A national rehabilitation service fits adults who have lost a hand below the elbow. It needs a myoelectric prosthetic hand, supplied as a kit that its regional workshops can fit into a laminated socket. Many wearers have only one muscle with a clean signal, and they must be able to open and close the hand with that alone. They pick up cups, tools and bags. The grip must stay when the battery fails, and a hand that is wrenched open must give way unharmed. The wearer must also be able to turn it at the wrist, without tools. It is worn all day among sweat and dust, and should look like a hand.

The service buys 800 kits a year by open tender, and price weighs most among bids that comply. Each kit includes a spare battery and a charger for 100-240 V mains with two-blade outlets (NEMA 1-15).

The maker is a prosthetics works with a small machine shop and a moulding bench. Its hard-plastic moulds have no sliding cores, and one fitter assembles each hand with hand tools and a bench press.

| Need | Target or limit |
|---|---|
| Socket interface | 50 mm lamination ring |
| Length, closed, from the ring's lower edge | at most 165 mm |
| Thickness across the palm, without glove | at most 65 mm |
| Mass of the hand with its ring, without glove | at most 500 g |
| Opening between the pads | at least 90 mm |
| Pinch at any opening | at least 65 N |
| Payload in the pinch | 4.5 kg |
| Force prising the tips apart | 90 N held |
| Closing time, unloaded, at 7.4 V | at most 1.3 s |
| Wrist turn | at least 300° in all |
| Wrist strength in twist | 5 N m |
| Drive supply | 7.4 V, 15 W |
| New battery | 450 grips in a 16 h day |
| Tender price per kit | at most US$1,200 |

**Design reasoning**

**What the fingertips ask for**

1. *Silicone pads.* The payload weighs 44 N and hangs by friction on two faces. At 65 N of pinch that needs a coefficient of 44 / (2 × 65) = 0.34. Bare metal can't be relied on for that, so every digit wears a silicone sleeve.

2. *Wrist loads.* The pads lie 41 mm off the wrist's axis, so the payload twists it with 1.8 N m. Across the tips, 116 mm above the wrist's bearing face, it tilts it with 5.1 N m.

**Three digits from one muscle**

3. *One motor, two fingers and an opposing thumb.* A second motor for the thumb would bring about 45 g of motor and as much again in gears. That takes a hand of about 430 g past 500 g, and puts a second motor and reducer into the tender price. Instead a link crosses from the finger roots to the thumb's heel and turns the thumb the other way. The fingers open by 40° and the thumb by 39°, which parts the pads by 100 mm.

4. *One electrode.* It opens and closes the hand in turn.

5. *The drive lies across the palm.* Placed lengthwise, motor and reducer take 41 mm above the wrist, and a bevel pair of at least 5 mm radius must follow. That puts the last pinion at 72 mm instead of 62, and the hand grows to about 157 mm. It would still fit, but the fitter would have to shim the bevel gears into mesh. Lying across, the drive needs no bevel pair, makes the hand 59 mm thick and leaves it 147 mm long.

**Between too weak and too slow**

6. *Ratio 1,445:1.* With the hand closed, the pads' arm is 77 mm on the fingers. The thumb adds 62 mm × 1.24 through the link, 154 mm in all. Allowing 15% for pivots and link, 65 N needs 11.8 N m at the fingers. The motor runs at 9,000 rpm and gives 15 mN m at 2 A, which is 15 W. At 65% gear efficiency the pinch needs at least 1,208:1, and the closing time, less 0.1 s for starting, allows at most 1,620:1. Two planetary stages of 7.5, a spur pair of 68:15 and a sector pair of 68:12 give 1,445:1. That yields 14.1 N m and 78 N closed; wide open, the arm shortens to 122 mm and the pinch rises to 98 N.

7. *Output bearings.* The spur mesh lies midway between two 4 × 9 × 4 ball bearings. Each takes 97 N at full grip and 133 N when the clutch slips, against a static rating of 225 N.

**Holding on with a dead battery, letting go when wrenched**

8. *A wrap-spring backlock between the planetary stages.* A self-locking worm would hold too, but it loses more than half its input. With two spur meshes after it, total efficiency falls to about 0.45 and the pinch to 54 N. Even the highest ratio that the closing time allows would bring back only 60 N. The spring lets the motor through, and grips its drum when the load pushes back. It sits where torque is still low: the clutch lets only 100 N mm reach it.

9. *A slipping clutch on the pinion shaft.* Two disc springs press the spur wheel's web between greased bronze linings: 1,580 N × 0.12 × 9 mm × 2 faces = 3.4 N m, against the motor's 2.5. At the closed tips that is 125 N, so 90 N is held and a wrench beyond 125 N slips.

**Frame, digits and link**

10. *Two 3 mm plates of 7075-T6, 26 mm apart.* I estimate 185 MPa in the front plate at full grip and 255 MPa at slip, still to be tested. 6061-T6, at about 275 MPa, would leave almost nothing; 7075-T6 yields at 500. Both plates step in by 3.5 mm to reach the 18 mm wide thumb. This alloy needs a wide bend, so the step has an inside radius of 15 mm.

11. *Fingers and thumb are milled from 6061-T6.* Both fingers are one part, 8 mm thick, to save set-ups. The thumb overlaps each by 4.5 mm.

12. *The link is 2.5 mm C45 steel.* At full grip it is pushed with about 460 N. Its bow lies 2.9 mm off the line of thrust, which gives about 100 MPa in its 6.5 mm width.

13. *The sector is case-hardened, 8 mm wide at the teeth and 3 mm beside the finger.* Its tooth force is 14.1 N m / 23.8 mm = 590 N.

**A wrist that turns by hand but not under a bag**

14. *Dry friction.* A powered rotator would need another motor and another signal, so the other hand turns the wrist. A 500 N wave spring presses a lining against the wrist plate: 500 × 0.35 × 12.8 mm = 2.2 N m. The acetal bush's flange adds about 1, so the wrist slips near 3.2 N m, above the payload's 1.8. With the payload pulling at the hand, about 450 N still keep the 32 mm flange seated up to 7.2 N m of tilt.

15. *Two stop pins allow 174° each way*, so the motor lead in the hollow stem is never wound up.

**Signal, current and leads**

16. *No position sensors.* The control board in the wrist ends closing at 2 A, opening at 0.6 A, and either after 2 s. Switched straight on, the motor's 2.2 Ω would pass 7.4 / 2.2 = 3.4 A at standstill, or 25 W. So the board must pulse the motor's supply: at each start the mean voltage is to rise evenly from zero to 7.4 V in 0.2 s, and to go no higher when the battery is full. The model's notes name the bridge and the cut-offs, but not this control yet.

17. *Battery of 7.4 V and 800 mAh.* The longest cycle uses 2 A × 2 s + 0.6 A × 2 s = 1.44 mAh. After 16 mAh of standby, 543 cycles remain. A two-bay charger on a bought mains adapter fills both packs.

18. *Leads.* The motor lead runs under the drive cap, down through the frame and the stem. Battery and electrode leads leave through a moulded grommet that passes a pull to the wrist cover. On the board, the motor's socket is of a flatter series and the other two differ in poles, so no plug fits another's place.

**Making 800 a year**

- Frame plates, link, friction washer and wrist cover: laser-cut. Holes that carry shafts are reamed, and the plates are bent before reaming.
- Shafts, bushes and the other metal wrist parts: turned. Bronze bushes are bonded, so their bores stay as reamed.
- Gears: hobbed, except for the broached ring gear. Both planetary stages share module 0.3 and one planet design, six per hand, and the ring gear is also the reducer's can.
- Electrode, battery, holder and charger cases: moulded ABS. Side openings and catches are formed where the mould halves shut on each other at 3°, because there are no sliding cores.
- Sleeves and glove: pressed silicone.
- Bought: motor, ball bearings, all springs but the backlock's, linings, cells, switch, trimmer, adapter, screws and dowels.

**Assembly and service**

1. Build the drive as a closed can, and fingers, link and thumb as one group.
2. Screw the front plate to the base. Add axles, stop post, digits and pinion shaft, then the back plate.
3. Screw on the drive housing and push the drive in from behind onto two dowels.
4. Stack the clutch, set its nut, and fit end bearing and gear cover.
5. Fit the wrist dry, then board, cover and ring; push on the caps.
6. For service, four radial screws free the hand from its laminated ring. Two screws free the gear cover and give access to the clutch's nut, and a pin spanner reaches the wrist nut through cover and board.

**Check against the brief**

- Ring: met, 50 mm.
- Length and thickness: met, 147 and 59 mm.
- Mass: budget 385 g; the pieces add up to about 430 g. Both are under 500 g; to be weighed.
- Opening: met, 100 mm.
- Pinch: 78 N at worst, closed, by calculation; efficiency to be tested.
- Payload: needs a coefficient of 0.28 at 78 N; to be tested, also wet.
- Prising: the clutch holds to 125 N; strength of plates and sector to be tested.
- Closing: 40° at 37°/s is 1.1 s, and the slower start adds 0.1 s, which makes 1.2 s; to be tested with gear drag.
- Wrist turn: met, 348°.
- Wrist strength: it slips at 3.2 N m. At the stops, 5 N m puts 445 MPa into the pins; to be tested.
- Supply: 14.8 W at the 2 A cut-off and 7.4 V, by calculation. A full battery at 8.4 V would give 16.8 W, so the control board must hold the motor at 7.4 V, which has still to be added (point 16). The current at starting is to be tested; it must stay below both cut-offs.
- Battery: 543 grips by calculation; standby current to be tested.
- Price: not costed. One motor, shared planets, identical fingers and laser-cut plates serve it.

One weak spot that I accept: the sector pinion's tooth tips are only 0.3 mm wide.

Three others stay open. The open frame relies on the glove to keep dirt out, so a closure of its cuff against sweat and dust must be designed. Both friction settings depend on how the nuts are set, so the slip must be measured on each hand. Once the hand is wide open, the clutch can no longer give way, and the stop post takes a further wrench; its bending must be worked out, and the buyer asked how hard a wrench it has to survive.

design.py (build123d, millimetres) builds the pieces and their assembly, and ends with product, the parts list, where each made piece names the folder of its shop programs. Its other words: bodies: what moves as one, the first standing still; joins: how the copies of a body hold; joints: a tree, each at 0 in the pose drawn; holds_by: the pair that keeps a setting, or hand, or load; lifted: off the floor for this move; stops: copies that meet at the end of a range; loops: pins that close a linkage; couples: gears, screws, belts and cables; cables: drawn only; order: each copy with the way it comes from, and how far; show: about six seconds of the product at work; stands: false if it is held, hung or bolted down; mounted: what a wall, door or bench holds; beside: lies by the product; planet: wheels on a carrier; yearly: how many are made in a year; spec: the ratings, loads, sizes and flows of such a product; drives: what moves each axis; tools: tool points with their payload. Part 1 of 4:

FILE: design.py
"""Single-motor myoelectric hand with its fitting kit, laid out on a table.

The hand lies on its side: x runs from the fingers to the thumb, y from the wrist to the tips, z across the palm.
An outline is a belt round circles (x, y, r), anticlockwise; a negative r is a hollow.
A turned piece is a list of (diameter, length) steps, outside and in the bore, upward from its start.
"""

import functools
import math

from build123d import *


# ---------------------------------------------------------------- fits
PRESS, FIRM_PRESS = 0.02, 0.04  # interference of a pin in steel, and in aluminium
SLIP = 0.02  # play of a locating seat, or of one that is bonded with retaining compound
RUN = 0.04  # play of a journal
HEX_PLAY = 0.06  # across the flats of a milled hexagon in a broached one
LEAD, FINE_LEAD = 0.3, 0.2  # lead-in chamfers
M2_CLEAR, M3_CLEAR = 2.2, 3.2  # ISO 273, fine
M2_SINK, SUNK_D, SUNK_H, SUNK_DROP = 4.4, 3.8, 1.2, 0.1  # ISO 15065 countersink, ISO 7046 head, and how far the motor screws are let in
DRAFT, SHUT_OFF, TONGUE_DRAFT = 1, 3, 0.7  # degrees: on mouldings, where one half of a mould shuts on the other, and under a catch
ROOT_R, FLOOR_R = 0.75, 0.5  # inside corners between moulded walls, and at a floor or crown whose other face shows and must not sink
SEAT, FLOAT = 0.006, 0.01  # a ball bearing's ring where it is pressed on (k5), and where it slides (H7)
HUB_PRESS = 0.012  # both faces are ground, and the hub is thin
ACETAL_PRESS = 0.08  # the bush's bore closes by as much
PLATE_PRESS, SPIGOT_PRESS = 0.05, 0.08  # in the ring gear's ends: one is turned, the other milled
WASHER_D, WASHER_T = 7, 0.5  # ISO 7089 M3
DOWEL_D, DOWEL_L, DOWEL_HOLE = 2, 4, 2.6  # ISO 2338

# ---------------------------------------------------------------- wrist, along y from the ring's lower edge
RING_D, RING_BORE, RING_H = 50, 45, 26  # size 50 lamination ring
RING_RELIEF, RING_RELIEF_Y, RING_RAMP = 47, (2.5, 12.5), 3  # thinner between cover and wrist plate; ramps lead the hand past
LIP_D, LIP_H = 55, 2
RING = dict(outside=[(RING_D, RING_H - LIP_H), (LIP_D, LIP_H)], bore=[(RING_BORE, RING_H)], edge=0.5)
RING_SCREW_Y, RING_SCREW_TURN, RING_SINK = 16.3, 25, 7.5
RING_HEAD_H, RING_HEAD_LAND = 2.2, 0.45  # DIN 966 M4, whose head is as wide as the countersink
RING_SCREW_ANGLES = [RING_SCREW_TURN + 90 * k for k in range(4)]
STEM_D, STEM_BORE, STEM_PITCH, STEM_Y, STEM_THREAD = 20, 14, 1, 11, 5.5
WRIST_PLATE_Y, WRIST_WEB_Y, WRIST_TOP_Y, WRIST_SEAT = 12.6, 18.5, 21, 23
WRIST_PLATE = dict(outside=[(RING_BORE - 0.1, WRIST_TOP_Y - WRIST_PLATE_Y)], bore=[(31, WRIST_WEB_Y - WRIST_PLATE_Y), (WRIST_SEAT, WRIST_TOP_Y - WRIST_WEB_Y)])
LIGHT_R, LIGHT_D, LIGHT_ANGLES = 19, 5, [a + turn for a in RING_SCREW_ANGLES for turn in (25, 45)]
FRICTION_T, THRUST_D, WAVE_H, WRIST_NUT_H, WRIST_NUT_D, SPANNER_R, SPANNER_D = 1.2, 32, 2.5, 3.3, 28, 12, 2
LINING_T, SPANNER_TURN, SPANNER_HOLE = 0.5, 45, 3  # a pin spanner reaches the nut through cover and board
WRIST_BUSH_L, THRUST_T = 2.3, 1.5  # acetal, which runs dry on the hard anodised stem
WRIST_BUSH = dict(outside=[(WRIST_SEAT + ACETAL_PRESS, WRIST_BUSH_L), (THRUST_D, THRUST_T)], bore=[(STEM_D + 0.2, WRIST_BUSH_L + THRUST_T)], start=-WRIST_BUSH_L, edge=FINE_LEAD)
KEYWAY, KEYWAY_D, KEY_PLAY = (0, 10.3), 4, 0.4  # the friction washer turns with the stem, so the nut cannot unwind
WRIST_NUT = dict(outside=[(WRIST_NUT_D, WRIST_NUT_H)], bore=[(STEM_D, WRIST_NUT_H)])
WRIST_STOP_R, WRIST_STOP_H, WRIST_RANGE = 19, 2, 174  # two pins meet, so the motor lead is never wound up
STOP_SEAT_D, STOP_SEAT_L = 4, 2.4
STOP_PIN = dict(outside=[(STOP_SEAT_D + FIRM_PRESS, STOP_SEAT_L), (DOWEL_D - RUN, WRIST_STOP_H)], start=-STOP_SEAT_L, edge=FINE_LEAD)
BASE_D, BASE_T, LUG_IN, LUG_L, LUG_H = 44.6, 2.5, 11, 8, 7.5
BASE_SEAT_Y = WRIST_TOP_Y + THRUST_T
BASE = dict(outside=[(STEM_D, BASE_SEAT_Y - STEM_Y), (THRUST_D, RING_H - BASE_T - BASE_SEAT_Y), (BASE_D, BASE_T + LUG_H)], bore=[(STEM_BORE, RING_H + LUG_H - STEM_Y)], start=STEM_Y)
BOARD_T, BOARD_D, BOARD_BORE, BOARD_SCREW_R, BOARD_SPACER, STANDOFF_H = 1.6, 43, 12, 18, 2.5, 7
BOARD_Y = WRIST_PLATE_Y - BOARD_SPACER
BOARD_SCREWS = [(BOARD_SCREW_R, 0), (-BOARD_SCREW_R, 0)]
SOCKET_R, SOCKET_H = 8, 2.5  # mouths of the board's sockets for battery and electrode
MOTOR_SOCKET_R, MOTOR_SOCKET_H = 7.6, 1  # the motor's is of a flatter series, so no plug fits another's socket
COVER_D, COVER_T = RING_BORE - 0.4, 1  # the finished hand slides into its ring, cover first
OUTLET_X, OUTLET_L, OUTLET_W = 9, 11, 6.5  # the leads' plugs pass this slot in the cover
GROMMET_END, GROMMET_FLANGE, GROMMET_LIP = 1.5, 1.5, 0.4  # its height on each side of the cover, and its overlap inside and outside
SIGNAL_LEAD, SUPPLY_LEAD = (3, -1.6), (2, 2.2)  # cores, and the place along the grommet
STANDOFF_Y = BOARD_Y - BOARD_T - STANDOFF_H
COVER_Y = STANDOFF_Y - COVER_T

# ---------------------------------------------------------------- frame
DRIVE, FINGER_PIVOT, THUMB_PIVOT = (-2.5, 45), (-22.5, 80), (23, 77)
CROSS_PIN, HEEL_PIN = (-13, 92), (21.5, 62)
STOP_POST, JIG_HOLE = (-12.5, 68), (-18, 63)
BASE_SCREWS = [(-14.5, 30), (14.5, 30)]
PLATE_T, PLATE_IN, PLATE_HALF, PLATE_FOOT = 3, 13, 19, RING_H + 0.2
PLATE_OUT = PLATE_IN + PLATE_T
PLATE = [(-PLATE_HALF + 1, PLATE_FOOT + 1, 1), (PLATE_HALF - 1, PLATE_FOOT + 1, 1), (PLATE_HALF + 5, 52.5, -5), (*THUMB_PIVOT, 5), (0.5, 78.5, -10.5), (*FINGER_PIVOT, 5.5), (-PLATE_HALF - 5, 53, -5)]
BACK_PLATE = [*PLATE[:4], (0.5, 81, -10.5), *PLATE[5:]]  # deeper over the pinion shaft's hole
JOGGLE, JOGGLE_ANGLE, JOGGLE_WAY, JOGGLE_END = 3.5, 20, 52, -4.8  # the thumb's arm steps inward; it is level again 4.8 short of the pivot
JOGGLE_R = 5 * PLATE_T  # the hard alloy bends no tighter
EAR_IN = PLATE_IN - JOGGLE
AXLE_D, SPIGOT_D, SPIGOT_L, BUSH_D, TAP_L = 6, 5, PLATE_T - 0.1, 8, 7
POST_D, POST_END, JIG_D = 4.5, 3, 2
BUFFER_D, BUFFER_L, BUFFER_SQUEEZE = 6.5, 2 * PLATE_IN - 0.5, 0.2  # a polyurethane tube on the post cushions the open stop
PIVOT_CAP_D, PIVOT_CAP_H = 11, 4.5

# ---------------------------------------------------------------- digits
FINGER_T, FINGER_IN, THUMB_T, DIGIT_EDGE = 8, 4.5, 18, 1  # the thumb reaches 4.5 across each finger
FINGER_Z = FINGER_IN + FINGER_T / 2
FINGER_ROOT = [(*FINGER_PIVOT, 5.5), (-15, 78.5, 2.5), (*CROSS_PIN, 5.8), (11.5, 103, -20), (0.7, 114.5, -6), (25.2, 130.9, -6)]
FINGER_BACK = [(22.2, 141.6, 4), (-8.8, 123.8, 4), (-21, 88.5, 5.5)]
FINGER = [*FINGER_ROOT, (38.2, 136.6, 1.5), (40.8, 142.8, 1.5), *FINGER_BACK]
FINGER_SKIN = [*FINGER_ROOT, (52, 138.3, 5.1), *FINGER_BACK]
FLUTE, FLUTE_W, FLUTE_DEPTH, SLEEVE_FLUTE = [(-16, 99.5), (-7.7, 121.5), (19.5, 139)], 4, 3, 0.4  # along both sides of a finger; its sleeve is keyed in it
SLEEVE_PANEL = [(-22.5, 83, 1), (0, 75, 1), (22, 128, 1), (21.8, 139.8, 2.5), (-7.8, 121.5, 2)]  # a sleeve's sides are sunk from mouth to last knuckle, and leave a rib along its back
THUMB_BACK = [(*HEEL_PIN, 4.7), (30, 77.5, 5.3), (45.5, 114.7, 4), (44.4, 137, 1.5)]
THUMB = [*THUMB_BACK, (43.1, 133.8, 1.5), (16, 117, -25), (*THUMB_PIVOT, 5.5)]
THUMB_SKIN = [*THUMB_BACK, (42.2, 136.8, 1.5), (14.5, 117, -25), (*THUMB_PIVOT, 5.5)]
THUMB_HOLLOW, HOLLOW_D, HOLLOW_W = [(50.5, 86), (55.5, 98)], 32, 12  # a disc cutter hollows the thumb's back, under the sleeve
SLEEVE_WALL, SLEEVE_EDGE, THUMB_SLEEVE_W, THUMB_SLEEVE_EDGE, STRETCH = 1.25, 3, 21, 2.5, 0.1
PINCH, PINCH_ANGLE = (41.3, 136.8), 68  # the middle of the pads, and the plane in which they meet; both have a flat of metal behind them
SLEEVE_MOUTH, SLEEVE_MOUTH_ANGLE, SLEEVE_HOLE = (-18, 87), -22, 7.2
THUMB_MOUTH, THUMB_ARCH = [(10, 50), (45, 50), (45, 71), (34.6, 76), (34.8, 85), (25, 87), (10, 95)], (29.6, 85.7, 5.3)
FORK_W, FORK_TOP, HEEL_W, HEEL_SPOT = 3, 70.5, 11, 11
LINK_T, LINK_BOW = 2.5, (26, 105)
LINK = [(*CROSS_PIN, 5.8), (*LINK_BOW, 41.5), (*HEEL_PIN, 4.5), (*LINK_BOW, -35)]
LINK_EYE, HEEL_EYE = 8.5, 6.5
PIN_D, JOURNAL_D, COLLAR_D, BUSH_COLLAR = 5, 7, 9, 9.5
CLIP_GROOVE, CLIP_SLOT, CLIP_T, HEEL_LAND = 4, 0.75, 0.7, 1.2  # DIN 6799 size 4
OPENING = 40  # degrees at the fingers: 102 mm at the tips

# ---------------------------------------------------------------- gearing, z from the palm's middle plane
SECTOR_M, SECTOR_Z, PINION_Z, SECTOR_SHIFT = 0.7, 68, 12, 0.3
SPUR_M, WHEEL_Z, SPUR_Z, SPUR_SHIFT = 0.4, 68, 15, 0.3
PLANET_M, SUN_Z, PLANET_Z, SUN_SHIFT = 0.3, 12, 33, 0.3
RING_Z = SUN_Z + 2 * PLANET_Z
BACKLASH = 0.08  # modules, off each wheel's teeth
SECTOR_BACKLASH = 2 * BACKLASH  # the sector gives up all of its mesh's, so that the pinion's tips stay 0.3 wide
STAGE_RATIO = 1 + RING_Z / SUN_Z
RATIO = STAGE_RATIO**2 * WHEEL_Z / SPUR_Z * SECTOR_Z / PINION_Z
SECTOR_CENTRES, SPUR_CENTRES, PLANET_R = SECTOR_M * (SECTOR_Z + PINION_Z) / 2, SPUR_M * (WHEEL_Z + SPUR_Z) / 2, PLANET_M * (SUN_Z + PLANET_Z) / 2
SECTOR_FROM, SECTOR_TO, SECTOR_HUB, OVERTRAVEL = -99, -33, 5.5, 1  # the slot ends 1 degree after the pads have met
SECTOR_T, SECTOR_W, SECTOR_FILLET = FINGER_IN - FORK_W / 2, 8, 1  # thin beside the finger; teeth and both necks have the full width
SECTOR_WAIST, SECTOR_WEB = (-3, 78.5, -8), [(FINGER_PIVOT[0], FINGER_PIVOT[1] + 4, 14), (*CROSS_PIN, 8)]
MOTOR_D, MOTOR_L, MOTOR_Z, MOTOR_SHAFT, MOTOR_PILOT, MOTOR_SCREW_R = 22, 24, 1, 1.5, 7, 6
MOTOR_RPM, MOTOR_RATED, MOTOR_CUTOFF, EFFICIENCY = 9000, 0.007, 0.015, 0.65  # N m; less 15% for pivots and link, the cut-off pinches with 77 N closed
CAN_D, CAN_SEAT, MOTOR_PLATE_T, CAN_SPIGOT = 27, 24.6, 1.8, 2.5  # the ring gear is the reducer's can
PLANET_W, CARRIER_D, CARRIER_T, AXIAL_PLAY = 2.5, 17.4, 2, 0.1
LOCK_BORE, LOCK_H, LOCK_TURN, LOCK_LUG, LOCK_HUB, SUN_SHANK = 18, 3.8, 60, 1.8, 3, 3
LOCK_ROOM, LOCK_LIP, LOCK_LIP_BORE = 3.4, 1, 16.6
WIRE_W, WIRE_T, LOCK_PITCH, LOCK_COILS, LOCK_BEND, LOCK_TANG, TANG_PLAY = 0.8, 0.4, 0.45, 6, 1.6, 4.5, 0.3
DRIVE_PINS = [(5.3, 3.5), (5.3, -3.5)]  # outside the backlock spring's tangs
SHIM_T = 0.3
STAGE_1 = MOTOR_Z - MOTOR_PLATE_T - 2 * AXIAL_PLAY - PLANET_W  # lower faces, from the motor down
CARRIER_1 = STAGE_1 - AXIAL_PLAY - CARRIER_T
LOCK = CARRIER_1 - AXIAL_PLAY - LOCK_H
LOCK_FOOT = CARRIER_1 - AXIAL_PLAY - LOCK_ROOM - LOCK_LIP
SHIM = LOCK_FOOT - AXIAL_PLAY - SHIM_T
STAGE_2 = SHIM - AXIAL_PLAY - PLANET_W
CARRIER_2 = STAGE_2 - AXIAL_PLAY - CARRIER_T
GEAR_PLATE_T, GEAR_COVER_H, GEAR_COVER_FLOOR = 3.5, 11, 1.2
GEAR_FACE = -PLATE_OUT - GEAR_PLATE_T
MID = GEAR_COVER_H - GEAR_FACE  # the palm's middle plane above the table
BEARING_BORE, BEARING_D, BEARING_W, BEARING_FLANGE, BEARING_FLANGE_T = 4, 9, 4, 10.3, 1  # 684 and F684; each takes 135 N when the clutch slips, and is rated 225 at rest
INNER_RING_D, OUTER_RING_BORE, END_FLOAT = 5.6, 5.95, 0.2  # the flanged bearing locates the shaft, and the other floats in the cover
SPUR_W, SPUR_SHOULDER, CARRIER_HEX, CARRIER_HUB, WHEEL_W, WHEEL_WEB = 4.2, (5.2, 0.3), 3, 5.4, 3.5, 1
CLUTCH_D, CLUTCH_HUB, CLUTCH_T, CLUTCH_HEX, CLUTCH_THREAD = 21, 15, 1, 4.3, 4
DISC_D, DISC_BORE, DISC_H, THIN_NUT = 18, 8.2, 0.86, 2  # two nested disc springs, half their fitted height; their rim bears over the linings
DISC_GUIDE, DISC_SEAT = (DISC_BORE - 0.2, 1.4), (10.5, 1)  # diameter and length of their collar's spigot, and of its flange
CLUTCH = GEAR_FACE - 0.2  # upper face of the clutch's hub
CLUTCH_END = CLUTCH - 2 * (CLUTCH_T + LINING_T) - WHEEL_WEB
SHAFT_END, SHAFT_D, NEAR_JOURNAL, FAR_JOURNAL, PINION_LOW, PINION_W, CENTRE_D = CLUTCH - 9.1, 5.6, 4, 5, 1.3, 8.5, 1.6
FLANGE_T, FLANGE_R, TUBE_D, TUBE_L, CAP_SEAT, CAP_SEAT_H = 2, 18.8, 24, PLATE_T, 27, 5
FLANGE_SCREWS = [(14, -8.5), (9.5, 13), (-9.5, 13), (-14, -8.5)]  # from the drive's axis
FLANGE = [(-5.5, -17.5, 1), (11, -17.5, 1), (17, -15, -4), (*FLANGE_SCREWS[0], 2.8), (13.5, 8.5, 3), (0, 0, FLANGE_R), (-13.5, 8.5, 3), (*FLANGE_SCREWS[3], 2.8), (-12, -15, -4)]
CAP_D, CAP_H, CAP_DISH = 29.6, 10.5, 19
LEAD_HOLE, LEAD_HOLE_D, LEAD_ANGLE = (6.3, -15.8), 3.2, -68  # where the motor lead goes down, from the drive's axis
COVER_SCREWS, GEAR_DOWELS = [(16, 8), (-14, 8)], [(6.4, -3.8), (-6.4, -3.8)]  # from the drive's axis
FRAME_DOWELS, FRAME_DOWEL_D, FRAME_DOWEL_L = [(11.5, 13.5), (-11.5, 13.5)], 3, 6  # ISO 2338; they stand in the back plate, set the gear plate on it, and take its load
DOWEL_SLOT_L, DOWEL_SLOT_W = 3.5, FRAME_DOWEL_D + RUN
GEAR_PLATE_SCREWS = [FLANGE_SCREWS[0], FLANGE_SCREWS[3]]
WHEEL_ROOM, CLUTCH_ROOM, SPUR_ROOM, GEAR_WALL, COVER_BORE, COVER_BORE_H, COVER_EDGE = 14.4, DISC_D / 2 + 0.5, 5.4, 1.2, 4.3, 1, 0.5

# ---------------------------------------------------------------- electrode
POD_L, POD_W, POD_R, POD_H, POD_WALL, POD_FLOOR, POD_LID = 33, 19, 5.5, 8.5, 1.2, 2, 1.5
BAR_L, BAR_W, BAR_T, BAR_SEAT, BAR_PITCH, BAR_HOLE = 12, 4, 2.5, 0.8, 11, 1.8
BAR_BOSS, BAR_BOSS_H, BAR_THREAD, BAR_TAP, BAR_CORE, BAR_DRILL = 3.2, 1.5, 1.6, 2.55, 1.25, 3.1  # a blind thread, with 0.9 of steel left under it
BARS = [(k * BAR_PITCH, 0) for k in (-1, 0, 1)]
POD_BOARD, POD_BOARD_T, POD_BOARD_Z = (29.6, 15.8, 4), 1, BAR_SEAT + BAR_BOSS_H  # it stands on the bars' bosses
POD_BOARD_TOP = POD_BOARD_Z + POD_BOARD_T
POD_PANEL_X, POD_PANEL = 5.5, (3, 4.5, 0.2)  # a sunk field in the lid
PEG_Z, PEG_NECK, PEG_D, PEG_HEAD, PEG_L = 6.7, 3, 3.6, 5, 9
POD_CABLE, POD_CABLE_HOLE, POD_PADS_X, POD_BEVEL = (10.5, 0), 4.6, 6, (2.5, 0.5)
TRIMMER, TRIMMER_D, TRIMMER_H, DIAL_D, DIAL_H, DIAL_RANGE = (-5.5, 0), 6.4, 4.6, 5.5, 1, 120  # the gain's dial lies flush in the lid
TRIMMER_PADS = [(TRIMMER[0] + side, 1.2) for side in (-1, 1)]
LEG_D, LEG_PIN, LEG_HOLE, TRIMMER_PLAY = 0.9, 0.5, 0.7, 0.5  # the trimmer stands in the board on the shoulders of its legs
POD_TOP, POD_STAND = POD_H + POD_LID, BAR_T - BAR_SEAT

# ---------------------------------------------------------------- battery, holder and fittings
PACK_W, PACK_L, PACK_H, PACK_R, PACK_WALL, PACK_LID = 34, 64, 16, 2.5, 1.6, 4.4
PACK_RIM, PACK_SLOPE = PACK_H - PACK_LID, 14  # the end without contacts slopes, and so swings past the barbs
CONTACT_PITCH, CONTACT_W, CONTACT_LOW = 4.5, 14, 5  # plus, thermistor and minus
LEDGE_W, LEDGE, LEDGE_H, CATCH, SCOOP = 28, 1.5, 1.6, 0.8, (12, 6, 3)  # lip and barbs lie on the ledges, and a fingertip goes into the scoop
KEY_X, KEY_W, KEY_L, KEY_H, KEY_ROOM = 11.5, 2.4, 3.5, 4, 0.4  # holder and charger take a battery one way only
DETENT_Y, DETENT_R, DETENT = 12, 3, 0.6  # grooves in the battery's sides, for the charger
HOLDER_W, HOLDER_L, HOLDER_WALL, RAIL_H = 38, 88, 1.5, 1.5
PACK_SEAT = HOLDER_WALL + RAIL_H
HOLDER_H = PACK_SEAT + PACK_H + 0.2
TONGUE_Y, SLOT_X, SLOT_L, SLOT_WIDE = 37, 7.5, 3.5, 12
TONGUE_W, TONGUE_T, TONGUE_LEAN, BARB_W = 24.6, 1.8, 0.3, 5.5  # the tongue narrows towards its barbs
PACK_PLAY, RIB_W, STOP_RIB_X, STOP_RIB_LEAD = 0.4, 1.2, 14.3, (1.6, 3.2)
PARTITION_Y, PARTITION_T = TONGUE_Y - PACK_L - PACK_PLAY, 1.5
EJECTOR_Y, EJECTOR_D = 20, 12
SWITCH_AT, SWITCH, KNOB, SWITCH_TRAVEL, SWITCH_WELL, WELL_WALL = (-9, -36.5), (12.7, 6.6, 6.4), 3.9, 2.3, (13, 8, 2.3), 1.2
WINDOW_PLAY, DUMMY_R, DUMMY_WALL, DUMMY_HOLE, DUMMY_HOLES, DUMMY_PEGS = 0.5, 5, 1.5, 4.5, 7.5, 54
DUMMY_L, DUMMY_W, DUMMY_H = POD_L + 2 * WINDOW_PLAY, POD_W + 2 * WINDOW_PLAY, POD_STAND + POD_TOP
RIBBED_L, RIBBED_W, RIBBED_H, RIB_T, RIB_PITCH, TAB_D = DUMMY_L + 1, DUMMY_W + 1, 10, 1, 9.5, 7
TAB_SPAN = RIBBED_L + 6
FILLER_D, FILLER_R, FILLER_ARC = 17, 45, 78
ANCHOR_D, ANCHOR_T, ANCHOR_LOBE, ANCHOR_LOBES = 12, 4, 1.5, 6

# ---------------------------------------------------------------- charger and adapter
CHARGER = [(0, 48.5, 55), (10, 47, 54.5), (18, 44, 53.5), (27, 38, 51.5)]  # height above the seam, half width, half length
CHARGER_FULL, CHARGER_TOP, CHARGER_CROWN, CHARGER_WALL, CHARGER_BASE_H, FOOT_H = 2.25, 26, 400, 2, 6, 2
SEAM = FOOT_H + CHARGER_BASE_H
BAYS, BAY_MOUTH, BAY_FLOOR, BAY_Z, BAY_NOTCH, BAY_LIP = [(-17.5, -2), (17.5, -2)], (18, 42), (16.6, 41), 6, (2, 6), 0.8
GUIDE_X, GUIDE_Y, GUIDE_H, GUIDE_LEAD, PIN_STROKE = 6, PACK_W / 2 + 0.2, 17, 3, 1.2  # four ribs keep a battery upright
CLICK_W, CLICK_T, CLICK_Z, CLICK, CLICK_FLANK = 6.5, 1.2, DETENT_Y - 0.8, 0.7, 1.9  # two tapered tongues hold it on the pins with 4 N
CLICK_WINDOW = 2.3  # in the floor before each tongue
BAY_PINS = [(x, y + k * CONTACT_PITCH) for x, y in BAYS for k in (-1, 0, 1)]
LAMP_PITCH, LAMP_Y = 8.8, 32
LAMPS = [(k * LAMP_PITCH, LAMP_Y) for k in range(-2, 3)]
CHARGER_SCREWS, CHARGER_FEET = [(25, 27), (-25, 27), (-20, -34), (20, -34)], [(x, y) for x in (-30, 30) for y in (-20, 14)]
CHARGER_BOARD = [(-21, -35, 6), (-7, -47, 5), (7, -47, 5), (21, -35, 6), (30, -15, 5), (24, 31, 7), (-24, 31, 7), (-30, -15, 5)]
JACK_W, JACK_H, JACK_PLAY = 10, 12, 1.4  # 5.5 x 2.1 barrel socket; its notch has this play at the seam, and narrows upward
GATE_POCKET = (7, 1.2, 0.6)
ADAPTER_L, ADAPTER_W, ADAPTER_H, BLADE_PITCH = 68, 40, 28, 12.7  # NEMA 1-15 blades

# ---------------------------------------------------------------- glove
GLOVE_WALL = 1.6
# arm and palm: x, y, z, half width, half thickness, roll
GLOVE_ARM = [(0, -1, 35, 39.5, 33, 30), (29, -1, 34, 35.5, 30, 30), (58, 0, 33, 31, 27, 30), (79, 2, 33, 32, 26, 28), (102, 6, 33, 39, 26, 24), (148, 3, 38, 33, 21, 34)]
# round the knuckles: over the back from the index to the little finger, and home along the palm
GLOVE_KNUCKLES = [(160, 30, 57), (170, 11, 59), (170, -12, 50), (165, -25, 30), (156, -23, 14), (156, -9, 13), (168, -7, 27), (175, -2, 41), (172, 11, 42), (160, 30, 42)]
# digits: x, y, z, radius
GLOVE_FINGERS = [
    [(178, 27, 51, 10.5), (190, 33.5, 51, 10.5), (203, 42, 47, 10), (214, 51, 42, 9), (221, 57, 38, 5.5)],
    [(183, 3, 53, 10.5), (196, 8, 53, 10.5), (210, 14, 49, 10.5), (221, 22, 43, 9), (227, 27, 39, 5.5)],
    [(180, -14, 33, 8.5), (191, -9, 31, 9), (205, -1, 27, 9), (215, 8, 22, 8), (220, 14, 19, 5)],
    [(168, -15, 15, 7.5), (179, -12, 12, 7.5), (190, -6, 9, 7), (198, 0, 8, 6.5), (203, 4, 7, 4.5)],
]
GLOVE_THUMB = [(139, 48, 25, 13), (153, 57, 22, 12.5), (165, 66, 20, 12.5), (177, 75, 19, 11), (185, 81, 18, 6)]
NAIL_H, NAIL_L, NAIL_W = 0.5, 0.75, 0.62  # height, and half the length and width over the digit's radius
NAIL_WAYS = [(0.6, -0.3, 0.75), (0.6, -0.4, 0.7), (0.7, -0.6, 0.3), (0.6, -0.8, 0), (-0.5, 0.7, 0.5)]  # the way that each nail faces

# ---------------------------------------------------------------- where the kit lies: x, y, turn
POD_AT, GLOVE_AT, CHARGER_AT, ADAPTER_AT = (9.5, -37, -4), (255, -92, 121), (148.5, -134, 0), (289, 59.5, -37.5)
HOLDER_AT, BATTERY_AT, TRAY_AT, FILLER_AT = (258.5, 173.5, 0), (221.5, 186, -2), (174.5, 162.5, 2), (183, 173, 180)
DUMMY_AT, RIBBED_AT, DC_PLUG_AT = (169.5, 186, 47), (174.5, 157.5, 80), (285, -6, 45)
ANCHORS_AT = [(149.5, 121, 0), (148, 133, 20), (148.6, 136, 50), (148.3, 174, 30)]
CONNECTOR_AT, FREE_PLUG_AT, HOLDER_SOCKET_AT = (73, 19.5, -21), (72, -147, -68), (234, 148.5, 15)
CORE_D, PLUG_L, SOCKET_L, PLUG_H, NOSE_L, NOSE_IN = 1.2, 18, 21, 5.5, 10, 3


# ================================================================ geometry
def polar(r, angle, centre=(0, 0)):
    return centre[0] + r * math.cos(math.radians(angle)), centre[1] + r * math.sin(math.radians(angle))


def bearing_to(a, b):
    """The direction from a to b."""
    return math.degrees(math.atan2(b[1] - a[1], b[0] - a[0]))


def rel(point, origin):
    return point[0] - origin[0], point[1] - origin[1], *point[2:]


def pitch_d(module, teeth, more=0.0):
    return module * (teeth + 2 * more)


SPAN = math.dist(FINGER_PIVOT, DRIVE)
PINION = polar(SECTOR_CENTRES, bearing_to(FINGER_PIVOT, DRIVE) + math.degrees(math.acos((SPAN**2 + SECTOR_CENTRES**2 - SPUR_CENTRES**2) / (2 * SPAN * SECTOR_CENTRES))), FINGER_PIVOT)
PINION_ON_DRIVE = rel(PINION, DRIVE)
SPUR_TURN, SECTOR_TURN = bearing_to(DRIVE, PINION), bearing_to(FINGER_PIVOT, PINION)
PLANET_ANGLES = [120 * k for k in range(3)]
PLANET_PINS = [polar(PLANET_R, a) for a in PLANET_ANGLES]


def belt(circles, origin=(0, 0), grow=0.0):
    """The face inside a belt that is laid round the circles."""
    circles = [(*rel(c[:2], origin), c[2] + grow) for c in circles]
    ways = [bearing_to(a, b) - math.degrees(math.asin((b[2] - a[2]) / math.dist(a[:2], b[:2]))) for a, b in zip(circles, circles[1:] + circles[:1])]
    with BuildSketch() as sketch:
        with BuildLine():
            for k, (x, y, r) in enumerate(circles):
                come, go, after = ways[k - 1], ways[k], circles[(k + 1) % len(circles)]
                turn = (go - come) % 360 if r > 0 else -((come - go) % 360)
                ThreePointArc(*(polar(r, come + turn * part - 90, (x, y)) for part in (0, 0.5, 1)))
                Line(polar(r, go - 90, (x, y)), polar(after[2], go - 90, after))
        make_face()
    return sketch.sketch


def gear(module, teeth, shift, tip=1.0, root=1.25, backlash=BACKLASH):
    """Involute teeth of 20 degrees, the first one on +x."""
    pressure = math.radians(20)
    base, low, high = module * teeth / 2 * math.cos(pressure), pitch_d(module, teeth, shift - root) / 2, pitch_d(module, teeth, shift + tip) / 2

    def half(r):
        roll = math.acos(min(base / r, 1))
        return math.degrees((math.pi / 2 + 2 * shift * math.tan(pressure) - backlash) / teeth + math.tan(pressure) - pressure - math.tan(roll) + roll)

    foot, pitch = max(low, base), 360 / teeth
    flank = [[(r, half(r)) for r in (high, (foot + high) / 2, foot)], *([[(r, half(r) + bow) for r, bow in ((foot, 0), ((foot + low) / 2, -0.1), (low, 0))]] if foot > low else [])]
    tooth = [
        *([(r, -at) for r, at in arc[::-1]] for arc in flank[::-1]),
        [(high, side * half(high)) for side in (-1, 0, 1)],
        *flank,
        [(low, half(low)), (low, pitch / 2), (low, pitch - half(low))],
    ]
    with BuildSketch() as sketch:
        add(Face(Wire([Edge.make_three_point_arc(*(polar(r, k * pitch + at) for r, at in arc)) for k in range(teeth) for arc in tooth])))
    return sketch.sketch


def contour(outside, bore=(), start=0.0, edge=LEAD):
    """The corners (r, z) of a turned piece's half section, with its outer edges chamfered."""

    def side(steps):
        z, points = start, []
        for d, length in steps:
            points += [(d / 2, z), (d / 2, z + length)]
            z += length
        return points

    corners, points = side(outside) + side(bore or [(0, sum(length for _, length in outside))])[::-1], []
    for before, here, after in zip(corners[-1:] + corners, corners, corners[1:] + corners[:1]):
        convex = (here[0] - before[0]) * (after[1] - here[1]) > (here[1] - before[1]) * (after[0] - here[0])
        room = min(math.dist(before, here), math.dist(here, after))
        size = edge if room > 2.5 * edge else 0.1 if room > 0.4 else 0
        if convex and here[0] and size:
            points += [tuple(h + (p - h) * size / math.dist(other, here) for h, p in zip(here, other)) for other in (before, after)]
        else:
            points.append(here)
    return points


def half_section(points):
    with BuildSketch(Plane.XZ) as sketch:
        Polygon(*points, align=None)
    return sketch.sketch


def turned(sizes):
    return half_section(contour(**sizes))


def bore(d, low, high, below=LEAD, above=LEAD):
    """A hole from low to high with a lead-in at its mouths."""
    wall = [*([(d / 2 + below, low)] if below else []), (d / 2, low + below), (d / 2, high - above), *([(d / 2 + above, high)] if above else [])]
    with BuildPart() as hole:
        revolve(half_section([(0, low), *wall, (0, high)]), Axis.Z)
    return hole.part


def block(length, width, radius, low, high, taper=DRAFT):
    """A rounded block that has its size at high, and draft towards low."""
    with BuildPart() as part:
        with BuildSketch(Plane.XY.offset(high)):
            RectangleRounded(length, width, radius)
        extrude(amount=low - high, taper=taper)
    return part.part


def hollow(length, width, radius, floor, rim, taper=DRAFT):
    """The room in a moulded box, rounded at its floor."""
    with BuildPart() as room:
        add(block(length, width, radius, floor, rim, taper))
        fillet(room.edges().filter_by_position(Axis.Z, floor - 0.01, floor + 0.01), FLOOR_R)
    return room.part


def beyond(point, angle, origin):
    """All that lies to the left of a line through the point."""
    with BuildSketch() as sketch:
        with Locations(Location(rel(point, origin), angle)):
            Rectangle(200, 100, align=(Align.CENTER, Align.MIN))
    return sketch.sketch


UP = (Align.CENTER, Align.CENTER, Align.MIN)
DOWN = (Align.CENTER, Align.CENTER, Align.MAX)


# ================================================================ wrist
RING_RECESS = [(RING_BORE / 2, RING_RELIEF_Y[0]), (RING_RELIEF / 2, RING_RELIEF_Y[0] + RING_RAMP), (RING_RELIEF / 2, RING_RELIEF_Y[1] - RING_RAMP), (RING_BORE / 2, RING_RELIEF_Y[1])]


def make_wrist_ring():
    with BuildPart() as ring:
        revolve(turned(RING), Axis.Z)
        revolve(half_section(RING_RECESS), Axis.Z, mode=Mode.SUBTRACT)
        with Locations(*(Rot(0, 0, a) * Pos(0, 0, RING_SCREW_Y) * Rot(0, 90, 0) for a in RING_SCREW_ANGLES)):
            add(bore(4.3, RING_BORE / 2 - 1, RING_D / 2, 0, (RING_SINK - 4.3) / 2), mode=Mode.SUBTRACT)
    return ring.part


RADIAL_TAP = 9


def make_wrist_plate():
    """Carries the stem's bush inside the ring"""
    with BuildPart() as plate:
        revolve(turned(WRIST_PLATE), Axis.Z)
        with Locations(*(Rot(0, 0, a) * Pos(RING_BORE / 2, 0, RING_SCREW_Y - WRIST_PLATE_Y) * Rot(0, 90, 0) for a in RING_SCREW_ANGLES)):
            Cylinder(2, RADIAL_TAP, align=DOWN, mode=Mode.SUBTRACT)
        with Locations(*BOARD_SCREWS):
            Hole(2.5 / 2)
        with Locations((0, -WRIST_STOP_R)):
            Hole(STOP_SEAT_D / 2)
        with Locations(*(polar(LIGHT_R, a) for a in LIGHT_ANGLES)):
            Hole(LIGHT_D / 2)
    return plate.part


def make_wrist_bush():
    with BuildPart() as bush:
        revolve(turned(WRIST_BUSH), Axis.Z)
    return bush.part


def make_friction_washer():
    with BuildPart() as washer:
        with BuildSketch():
            Circle(WRIST_NUT_D / 2)
            Circle((STEM_D + KEY_PLAY) / 2, mode=Mode.SUBTRACT)
            with Locations(KEYWAY):
                Circle((KEYWAY_D - KEY_PLAY) / 2)
        extrude(amount=FRICTION_T)
    return washer.part


def make_stop_pin():
    with BuildPart() as pin:
        revolve(turned(STOP_PIN), Axis.Z)
    return pin.part


SPANNER_HOLES = [polar(side * SPANNER_R, SPANNER_TURN) for side in (1, -1)]
BOARD_WAYS = [(x, -y) for x, y in SPANNER_HOLES]  # the board faces the other way


def make_wrist_nut():
    with BuildPart() as nut:
        revolve(turned(WRIST_NUT), Axis.Z)
        with Locations(*SPANNER_HOLES):
            Hole(SPANNER_D / 2)
    return nut.part


def base_lugs():
    with BuildSketch() as lugs:
        with GridLocations(LUG_IN + PLATE_HALF, 2 * PLATE_IN - LUG_L, 2, 2):
            RectangleRounded(PLATE_HALF - LUG_IN, LUG_L, 0.5)
    return lugs.sketch


KEYWAY_TOP = WRIST_WEB_Y + AXIAL_PLAY


def make_base():
    """A disc with a hollow stem below, and four lugs above that stand between the frame plates."""
    with BuildPart() as base:
        revolve(turned(BASE), Axis.Z)
        with BuildSketch(Plane.XY.offset(RING_H)):
            Circle(BASE_D)
            add(base_lugs(), mode=Mode.SUBTRACT)
        extrude(amount=LUG_H, mode=Mode.SUBTRACT)
        with Locations(*(Pos(x, 0, y) * Rot(90, 0, 0) for x, y in BASE_SCREWS)):
            Hole(2.5 / 2)
            with Locations((0, 0, PLATE_IN), (0, 0, -PLATE_IN)):
                Cylinder(3 / 2, 2 * TAP_L, mode=Mode.SUBTRACT)
        with Locations((0, WRIST_STOP_R)):
            Hole(STOP_SEAT_D / 2)
        with Locations((*KEYWAY, KEYWAY_TOP)):
            Cylinder(KEYWAY_D / 2, KEYWAY_TOP, align=DOWN, mode=Mode.SUBTRACT)
    return base.part


def make_wrist_cover():
    with BuildPart() as cover:
        with BuildSketch():
            Circle(COVER_D / 2)
            with Locations((OUTLET_X, 0)):
                SlotOverall(OUTLET_L, OUTLET_W, rotation=90, mode=Mode.SUBTRACT)
            with Locations(*BOARD_SCREWS):
                Circle(2.8 / 2, mode=Mode.SUBTRACT)
            with Locations(*SPANNER_HOLES):
                Circle(SPANNER_HOLE / 2, mode=Mode.SUBTRACT)
        extrude(amount=COVER_T)
    return cover.part


def flat_leads():
    """The section of both leads where they leave the wrist."""
    with BuildSketch(Plane.XZ) as leads:
        for cores, at in (SIGNAL_LEAD, SUPPLY_LEAD):
            with Locations((at, 0)):
                Rectangle((cores - 1) * CORE_D, 0.6 * CORE_D)
                with GridLocations(CORE_D, 0, cores, 1):
                    Circle(CORE_D / 2)
    return leads.sketch


def make_wrist_grommet():
    """A strain relief that is moulded onto both leads and fuses with their jackets. Its flange passes a pull to the cover"""
    with BuildPart() as grommet:
        for y, length, overlap in ((COVER_T + GROMMET_END, GROMMET_END, GROMMET_FLANGE), (COVER_T, COVER_T, 0), (0, GROMMET_END, GROMMET_LIP)):
            with BuildSketch(Plane.XZ.offset(-y)):
                SlotOverall(OUTLET_L + 2 * overlap, OUTLET_W + 2 * overlap)
            extrude(amount=length)
        chamfer(grommet.faces().sort_by(Axis.Y)[0].edges(), 1)
        extrude(flat_leads(), amount=COVER_T + GROMMET_END, both=True, mode=Mode.SUBTRACT)
    return grommet.part


def make_control_board():
    with BuildPart() as board:
        with BuildSketch():
            Circle(BOARD_D / 2)
            Circle(BOARD_BORE / 2, mode=Mode.SUBTRACT)
            with Locations(*BOARD_SCREWS):
                Circle(2.7 / 2, mode=Mode.SUBTRACT)
            with Locations(*BOARD_WAYS):
                Circle(SPANNER_HOLE / 2, mode=Mode.SUBTRACT)
        extrude(amount=BOARD_T)
    return board.part


# ================================================================ frame
JOGGLE_MID_R = JOGGLE_R + PLATE_T / 2
JOGGLE_FLAT = (JOGGLE - 2 * JOGGLE_MID_R * (1 - math.cos(math.radians(JOGGLE_ANGLE)))) / math.sin(math.radians(JOGGLE_ANGLE))
JOGGLE_RUN = 2 * JOGGLE_MID_R * math.sin(math.radians(JOGGLE_ANGLE)) + JOGGLE_FLAT * math.cos(math.radians(JOGGLE_ANGLE))
NEAR_BUSH_D, FAR_BUSH_D, KEYHOLE_D, TUBE_HOLE, CAN_HOLE = NEAR_JOURNAL + 1.5, FAR_JOURNAL + 2, 6.5, TUBE_D + 0.2, CAN_D + 0.5


def frame_plate(outline):
    """What both plates share, about the drive's axis, with the inner face on z = 0."""
    corner = JOGGLE_MID_R * math.tan(math.radians(JOGGLE_ANGLE / 2))
    along = Plane(origin=(*rel(THUMB_PIVOT, DRIVE), PLATE_T / 2), x_dir=(*polar(1, JOGGLE_WAY), 0), z_dir=(*polar(1, JOGGLE_WAY - 90), 0))
    with BuildPart() as plate:
        with BuildSketch(along):
            with BuildLine():
                FilletPolyline((-80, 0), (JOGGLE_END - JOGGLE_RUN + corner, 0), (JOGGLE_END - corner, -JOGGLE), (10, -JOGGLE), radius=JOGGLE_MID_R)
                offset(amount=PLATE_T / 2)
            make_face()
        extrude(amount=80, both=True)
        extrude(belt(outline, DRIVE), amount=10, both=True, mode=Mode.INTERSECT)
        for places, d in (([FINGER_PIVOT, THUMB_PIVOT], SPIGOT_D), (BASE_SCREWS, M3_CLEAR), ([STOP_POST], POST_END), ([JIG_HOLE], JIG_D)):
            with Locations(*(rel(p, DRIVE) for p in places)):
                Hole(d / 2)
    return plate.part


def make_front_plate():
    with BuildPart() as plate:
        add(frame_plate(PLATE))
        Hole(TUBE_HOLE / 2)
        with Locations(PINION_ON_DRIVE):
            Hole(NEAR_BUSH_D / 2)
        with Locations(*FLANGE_SCREWS):
            Hole(1)
        with Locations(LEAD_HOLE):
            Hole(LEAD_HOLE_D / 2)
    return plate.part


def make_back_plate():
    with BuildPart() as plate:
        mirror(frame_plate(BACK_PLATE), Plane.XY)
        Hole(CAN_HOLE / 2)
        with Locations(PINION_ON_DRIVE):
            Hole(KEYHOLE_D / 2)
        with Locations(*COVER_SCREWS, *GEAR_PLATE_SCREWS):
            Hole(1)
        with Locations(*FRAME_DOWELS):
            Hole(FRAME_DOWEL_D / 2)
    return plate.part


def tapped_both_ends(length):
    return [(3, TAP_L), (2.5, length - 2 * TAP_L), (3, TAP_L)]


def axle(half):
    ends = (SPIGOT_D - SLIP, SPIGOT_L)
    return dict(outside=[ends, (AXLE_D - RUN, 2 * half), ends], bore=tapped_both_ends(2 * (half + SPIGOT_L)), start=-half - SPIGOT_L, edge=FINE_LEAD)


def bush(outer, inner, length):
    return dict(outside=[(outer - SLIP, length)], bore=[(inner, length)], start=-length / 2, edge=FINE_LEAD)


FINGER_AXLE, THUMB_AXLE = axle(PLATE_IN), axle(EAR_IN)
THUMB_BUSH, BUSH_END = bush(BUSH_D, AXLE_D, 2 * EAR_IN - 0.2), PLATE_IN - AXIAL_PLAY
FINGER_BUSH = dict(outside=[(BUSH_D - SLIP, BUSH_END - FINGER_IN), (BUSH_COLLAR, FINGER_IN + FORK_W / 2), (BUSH_D - SLIP, BUSH_END - FORK_W / 2)], bore=[(AXLE_D, 2 * BUSH_END)], start=-BUSH_END, edge=FINE_LEAD)
POST = dict(outside=[(POST_END - SLIP, SPIGOT_L), (POST_D, 2 * PLATE_IN), (POST_END - SLIP, SPIGOT_L)], start=-PLATE_IN - SPIGOT_L)


def make_finger_axle():
    with BuildPart() as part:
        revolve(turned(FINGER_AXLE), Axis.Z)
    return part.part


def make_thumb_axle():
    with BuildPart() as part:
        revolve(turned(THUMB_AXLE), Axis.Z)
    return part.part


def make_finger_bush():
    """Sector and fingers slide on up to its collar, and turn on it until the cross pin has entered; then the bond sets."""
    with BuildPart() as part:
        revolve(turned(FINGER_BUSH), Axis.Z)
    return part.part


def make_thumb_bush():
    with BuildPart() as part:
        revolve(turned(THUMB_BUSH), Axis.Z)
    return part.part


def make_stop_post():
    """A spacer of the frame; the slot in the sector ends on its buffer when the hand is wide open."""
    with BuildPart() as part:
        revolve(turned(POST), Axis.Z)
    return part.part


CAP_SCREW_D, CAP_SCREW_H = 5.5, 3  # head of ISO 4762 M3


def make_pivot_cap():
    """A soft button that is pushed over the head of the finger axle's screw."""
    with BuildPart() as cap:
        Cylinder(PIVOT_CAP_D / 2, PIVOT_CAP_H, align=UP)
        fillet(cap.edges().sort_by(Axis.Z)[-1], 3.5)
        Cylinder(WASHER_D / 2 + 0.2, WASHER_T + 0.1, align=UP, mode=Mode.SUBTRACT)
        add(bore(CAP_SCREW_D - 0.2, WASHER_T + 0.1, WASHER_T + CAP_SCREW_H + 0.1, LEAD, 0), mode=Mode.SUBTRACT)
    return cap.part


# ================================================================ digits
def digit(outline, origin, thickness, edge, grow=0.0):
    with BuildPart() as blade:
        extrude(belt(outline, origin, grow), amount=thickness / 2, both=True)
        fillet([e for f in blade.faces().filter_by(Axis.Z) for e in f.edges()], edge)
    return blade.part


def slot_along(points, origin, width):
    ends = [rel(p, origin) for p in points]
    with BuildSketch() as sketch:
        for a, b in zip(ends, ends[1:]):
            with Locations(Location(((a[0] + b[0]) / 2, (a[1] + b[1]) / 2), bearing_to(a, b))):
                SlotCenterToCenter(math.dist(a, b), width)
    return sketch.sketch


def fluted(outline, thickness, edge, grow, depth, flute=None):
    flute = flute or slot_along(FLUTE, FINGER_PIVOT, FLUTE_W)
    with BuildPart() as blade:
        add(digit(outline, FINGER_PIVOT, thickness, edge, grow))
        for side in (1, -1):
            extrude(Pos(0, 0, side * thickness / 2) * flute, amount=depth, dir=(0, 0, -side), mode=Mode.SUBTRACT)
    return blade.part


def finger_core():
    """The room in a finger's sleeve, which is stretched on."""
    return fluted(FINGER, FINGER_T - 2 * STRETCH, DIGIT_EDGE, -STRETCH, SLEEVE_FLUTE)


def thumb_core():
    return digit(THUMB, THUMB_PIVOT, THUMB_T - 2 * STRETCH, DIGIT_EDGE, -STRETCH)


def make_finger():
    with BuildPart() as finger:
        add(fluted(FINGER, FINGER_T, DIGIT_EDGE, 0, FLUTE_DEPTH))
        add(bore(BUSH_D, -FINGER_T / 2, FINGER_T / 2), mode=Mode.SUBTRACT)
        with Locations(rel(CROSS_PIN, FINGER_PIVOT)):
            add(bore(PIN_D, -FINGER_T / 2, FINGER_T / 2), mode=Mode.SUBTRACT)
    return finger.part

def make_index_sleeve():
    """Closed at the tip; its inner cheek is cut back to clear the sector."""
    with BuildPart() as sleeve:
        add(fluted(FINGER_SKIN, FINGER_T + 2 * SLEEVE_WALL, SLEEVE_EDGE, SLEEVE_WALL, SLEEVE_FLUTE, belt(SLEEVE_PANEL, FINGER_PIVOT)))
        extrude(beyond(PINCH, PINCH_ANGLE, FINGER_PIVOT), amount=10, both=True, mode=Mode.INTERSECT)
        extrude(beyond(SLEEVE_MOUTH, SLEEVE_MOUTH_ANGLE, FINGER_PIVOT), amount=10, both=True, mode=Mode.INTERSECT)
        add(finger_core(), mode=Mode.SUBTRACT)
        with Locations(rel(CROSS_PIN, FINGER_PIVOT)):
            Cylinder(SLEEVE_HOLE / 2, 10, align=UP, mode=Mode.SUBTRACT)
        with BuildSketch(Plane.XY.offset(-FINGER_T / 2 + DIGIT_EDGE + 0.2)):
            add(beyond(polar(6, SLEEVE_MOUTH_ANGLE + 90, CROSS_PIN), SLEEVE_MOUTH_ANGLE + 180, FINGER_PIVOT))
        extrude(amount=-5, mode=Mode.SUBTRACT)
    return sleeve.part


def make_middle_sleeve():
    with BuildPart() as sleeve:
        mirror(make_index_sleeve(), Plane.XY)
    return sleeve.part


def make_thumb():
    with BuildPart() as thumb:
        add(digit(THUMB, THUMB_PIVOT, THUMB_T, DIGIT_EDGE))
        add(bore(BUSH_D, -THUMB_T / 2, THUMB_T / 2), mode=Mode.SUBTRACT)
        with Locations(rel(HEEL_PIN, THUMB_PIVOT)):
            Hole(PIN_D / 2)
            with Locations(Pos(0, 0, HEEL_W / 2), Rot(180, 0, 0) * Pos(0, 0, HEEL_W / 2)):
                Cylinder(HEEL_SPOT / 2, THUMB_T, align=UP, mode=Mode.SUBTRACT)
        with Locations((0, FORK_TOP - THUMB_PIVOT[1])):
            Box(40, 20, FORK_W, align=(Align.CENTER, Align.MAX, Align.CENTER), mode=Mode.SUBTRACT)
        extrude(slot_along(THUMB_HOLLOW, THUMB_PIVOT, HOLLOW_D), amount=HOLLOW_W / 2, both=True, mode=Mode.SUBTRACT)
    return thumb.part


def make_thumb_sleeve():
    with BuildPart() as sleeve:
        add(digit(THUMB_SKIN, THUMB_PIVOT, THUMB_SLEEVE_W, THUMB_SLEEVE_EDGE, SLEEVE_WALL))
        extrude(beyond(PINCH, PINCH_ANGLE + 180, THUMB_PIVOT) + beyond((0, PINCH[1] - 10), 180, THUMB_PIVOT), amount=15, both=True, mode=Mode.INTERSECT)
        add(thumb_core(), mode=Mode.SUBTRACT)
        with BuildSketch():
            Polygon(*(rel(p, THUMB_PIVOT) for p in THUMB_MOUTH), align=None)
            with Locations(rel(THUMB_ARCH[:2], THUMB_PIVOT)):
                Circle(THUMB_ARCH[2])
        extrude(amount=15, both=True, mode=Mode.SUBTRACT)
    return sleeve.part


def make_link():
    with BuildPart() as link:
        extrude(belt(LINK, CROSS_PIN), amount=LINK_T / 2, both=True)
        Hole(LINK_EYE / 2)
        with Locations(rel(HEEL_PIN, CROSS_PIN)):
            Hole(HEEL_EYE / 2)
    return link.part


LINK_BUSH, HEEL_BUSH = bush(LINK_EYE, JOURNAL_D, LINK_T), bush(HEEL_EYE, PIN_D, LINK_T)


def make_link_bush():
    with BuildPart() as part:
        revolve(turned(LINK_BUSH), Axis.Z)
    return part.part


def make_heel_bush():
    with BuildPart() as part:
        revolve(turned(HEEL_BUSH), Axis.Z)
    return part.part


PIN_END = FINGER_Z + FINGER_T / 2 - 0.2
CROSS = dict(outside=[(PIN_D - SLIP, PIN_END - FORK_W / 2 - SECTOR_T), (COLLAR_D, SECTOR_T), (JOURNAL_D - RUN, FORK_W), (PIN_D - SLIP, PIN_END - FORK_W / 2)], bore=tapped_both_ends(2 * PIN_END), start=-PIN_END, edge=FINE_LEAD)
HEEL_GRIP = HEEL_W + 0.1
HEEL = dict(outside=[(PIN_D - RUN, HEEL_GRIP + 2 * (CLIP_SLOT + HEEL_LAND))], start=-HEEL_GRIP / 2 - CLIP_SLOT - HEEL_LAND)


def make_cross_pin():
    """Ties both fingers to the sector, and carries the link."""
    with BuildPart() as pin:
        revolve(turned(CROSS), Axis.Z)
    return pin.part


def make_heel_pin():
    with BuildPart() as pin:
        revolve(turned(HEEL), Axis.Z)
        with BuildSketch(Plane.XZ):
            with GridLocations(0, HEEL_GRIP + CLIP_SLOT, 1, 2):
                with Locations((CLIP_GROOVE / 2, 0)):
                    Rectangle(PIN_D, CLIP_SLOT, align=(Align.MIN, Align.CENTER))
        revolve(axis=Axis.Z, mode=Mode.SUBTRACT)
    return pin.part


# ================================================================ gearing
SECTOR_TIP = pitch_d(SECTOR_M, SECTOR_Z, 1 - SECTOR_SHIFT) / 2
SLOT_R, SLOT_W, SLOT_AT = math.dist(FINGER_PIVOT, STOP_POST), BUFFER_D + 0.4, bearing_to(FINGER_PIVOT, STOP_POST)


def sector_blank():
    """The sector before its teeth are cut."""
    with BuildSketch() as blank:
        add(belt([(0, 0, SECTOR_HUB), (*polar(SECTOR_TIP + 8, SECTOR_FROM + 2), 0.5), (*polar(SECTOR_TIP + 8, SECTOR_TO - 1), 0.5), rel(SECTOR_WAIST, FINGER_PIVOT), (*rel(CROSS_PIN, FINGER_PIVOT), 5)]))
        Circle(SECTOR_TIP, mode=Mode.INTERSECT)
        slack, squeeze = (math.degrees(way / SLOT_R) for way in ((SLOT_W - BUFFER_D) / 2, BUFFER_SQUEEZE))
        SlotArc(Edge.make_circle(SLOT_R, start_angle=SLOT_AT - OPENING + slack + squeeze, end_angle=SLOT_AT + OVERTRAVEL - slack), SLOT_W, mode=Mode.SUBTRACT)
    return blank.sketch


def make_sector():
    """A full grip puts 340 MPa into the step's fillet; from grip to open stop the stress swings by 195 each way, and the steel lasts at 430."""
    with BuildPart() as room:
        with BuildSketch(Plane.XY.offset(SECTOR_T)):
            add(belt(SECTOR_WEB, FINGER_PIVOT))
        extrude(amount=SECTOR_W)
        fillet(room.faces().sort_by(Axis.Z)[0].edges(), SECTOR_FILLET)
    with BuildPart() as sector:
        extrude(sector_blank(), amount=SECTOR_W)
        add(room.part, mode=Mode.SUBTRACT)
        extrude(gear(SECTOR_M, SECTOR_Z, -SECTOR_SHIFT, tip=1.1, backlash=SECTOR_BACKLASH), amount=SECTOR_W, mode=Mode.INTERSECT)
        add(bore(BUSH_D, 0, SECTOR_T), mode=Mode.SUBTRACT)
        with Locations(rel(CROSS_PIN, FINGER_PIVOT)):
            add(bore(PIN_D, 0, SECTOR_T), mode=Mode.SUBTRACT)
    return sector.part


HEX_END, NEAR_FLANGE, RELIEF_D, RELIEF_W = CLUTCH_END - 1.6, 0.5, 3, 1.1
SHAFT_SHOULDER = PLATE_IN - NEAR_FLANGE - AXIAL_PLAY
PINION_SHAFT = dict(
    outside=[
        (CLUTCH_THREAD, HEX_END - SHAFT_END),
        (FAR_JOURNAL - RUN, -PLATE_OUT + AXIAL_PLAY - HEX_END),
        (SHAFT_D, PINION_LOW + PLATE_OUT - AXIAL_PLAY),
        (pitch_d(SECTOR_M, PINION_Z, 1 + SECTOR_SHIFT), PINION_W),
        (SHAFT_D, SHAFT_SHOULDER - PINION_LOW - PINION_W),
        (NEAR_JOURNAL - RUN, PLATE_OUT - 0.2 - SHAFT_SHOULDER),
    ],
    start=SHAFT_END,
)
NEAR_BUSH = dict(outside=[(NEAR_BUSH_D + 1.5, NEAR_FLANGE), (NEAR_BUSH_D - SLIP, PLATE_T - 0.1)], bore=[(NEAR_JOURNAL, NEAR_FLANGE + PLATE_T - 0.1)], start=-NEAR_FLANGE, edge=FINE_LEAD)
FAR_BUSH = dict(bush(FAR_BUSH_D, FAR_JOURNAL, GEAR_PLATE_T), edge=0.1)


def clutch_hexagon():
    with BuildSketch() as hexagon:
        RegularPolygon((CLUTCH_HEX - HEX_PLAY) / 2, 6, major_radius=False)
    return hexagon.sketch


def make_pinion_shaft():
    with BuildPart() as shaft:
        revolve(turned(PINION_SHAFT), Axis.Z)
        with BuildSketch(Plane.XY.offset(PINION_LOW)):
            Circle(PINION_Z)
            add(gear(SECTOR_M, PINION_Z, SECTOR_SHIFT, tip=1.05, backlash=0), mode=Mode.SUBTRACT)
        extrude(amount=PINION_W, mode=Mode.SUBTRACT)
        with BuildSketch(Plane.XY.offset(HEX_END)):
            Circle(FAR_JOURNAL)
            add(clutch_hexagon(), mode=Mode.SUBTRACT)
        extrude(amount=CLUTCH - HEX_END, mode=Mode.SUBTRACT)
        with BuildSketch(Plane.XY.offset(HEX_END)):
            Circle(FAR_JOURNAL)
            Circle(RELIEF_D / 2, mode=Mode.SUBTRACT)
        extrude(amount=-RELIEF_W, mode=Mode.SUBTRACT)
        with Locations((0, 0, SHAFT_END)):
            Cone(CENTRE_D / 2, 0, CENTRE_D / 2, align=UP, mode=Mode.SUBTRACT)
    return shaft.part


def make_near_bush():
    with BuildPart() as part:
        revolve(turned(NEAR_BUSH), Axis.Z)
    return part.part


def make_far_bush():
    with BuildPart() as part:
        revolve(turned(FAR_BUSH), Axis.Z)
    return part.part


HUB_L = WHEEL_WEB + 2 * LINING_T - 0.2
HUB = dict(outside=[(CLUTCH_HUB - RUN, HUB_L), (CLUTCH_D, CLUTCH_T)], start=-CLUTCH_T - HUB_L, edge=FINE_LEAD)
PRESSURE_PLATE = dict(outside=[(CLUTCH_D, CLUTCH_T)], edge=0)
WHEEL = dict(outside=[(pitch_d(SPUR_M, WHEEL_Z, 1 - SPUR_SHIFT), WHEEL_W)], bore=[(CLUTCH_D + 1.5, WHEEL_W - WHEEL_WEB), (CLUTCH_HUB, WHEEL_WEB)], start=-WHEEL_W)
SPRING_COLLAR = dict(outside=[DISC_SEAT, DISC_GUIDE], start=-DISC_SEAT[1], edge=FINE_LEAD)
BEARING_Z = GEAR_FACE - BEARING_FLANGE_T  # lower faces of the flanged bearing, the pinion's teeth and the end bearing
SPUR_LOW = BEARING_Z - SPUR_SHOULDER[1] - SPUR_W
END_BEARING_Z = SPUR_LOW - SPUR_SHOULDER[1] - BEARING_W
BEARING_TOP, SPUR_JOURNAL, END_JOURNAL = BEARING_Z + BEARING_W, (BEARING_BORE + SEAT, BEARING_W), (BEARING_BORE - SLIP, BEARING_W)
CARRIER_L = CARRIER_2 + CARRIER_T - BEARING_TOP
SPUR = dict(outside=[END_JOURNAL, SPUR_SHOULDER, (pitch_d(SPUR_M, SPUR_Z, 1 + SPUR_SHIFT), SPUR_W), SPUR_SHOULDER, SPUR_JOURNAL, (CARRIER_HEX + 0.5, CARRIER_L)], start=END_BEARING_Z, edge=FINE_LEAD)
SUN_TIP = pitch_d(PLANET_M, SUN_Z, 1 + SUN_SHIFT)
MOTOR_SUN = dict(outside=[(SUN_TIP, PLANET_W)], bore=[(MOTOR_SHAFT + 0.05, PLANET_W)], edge=0.1)
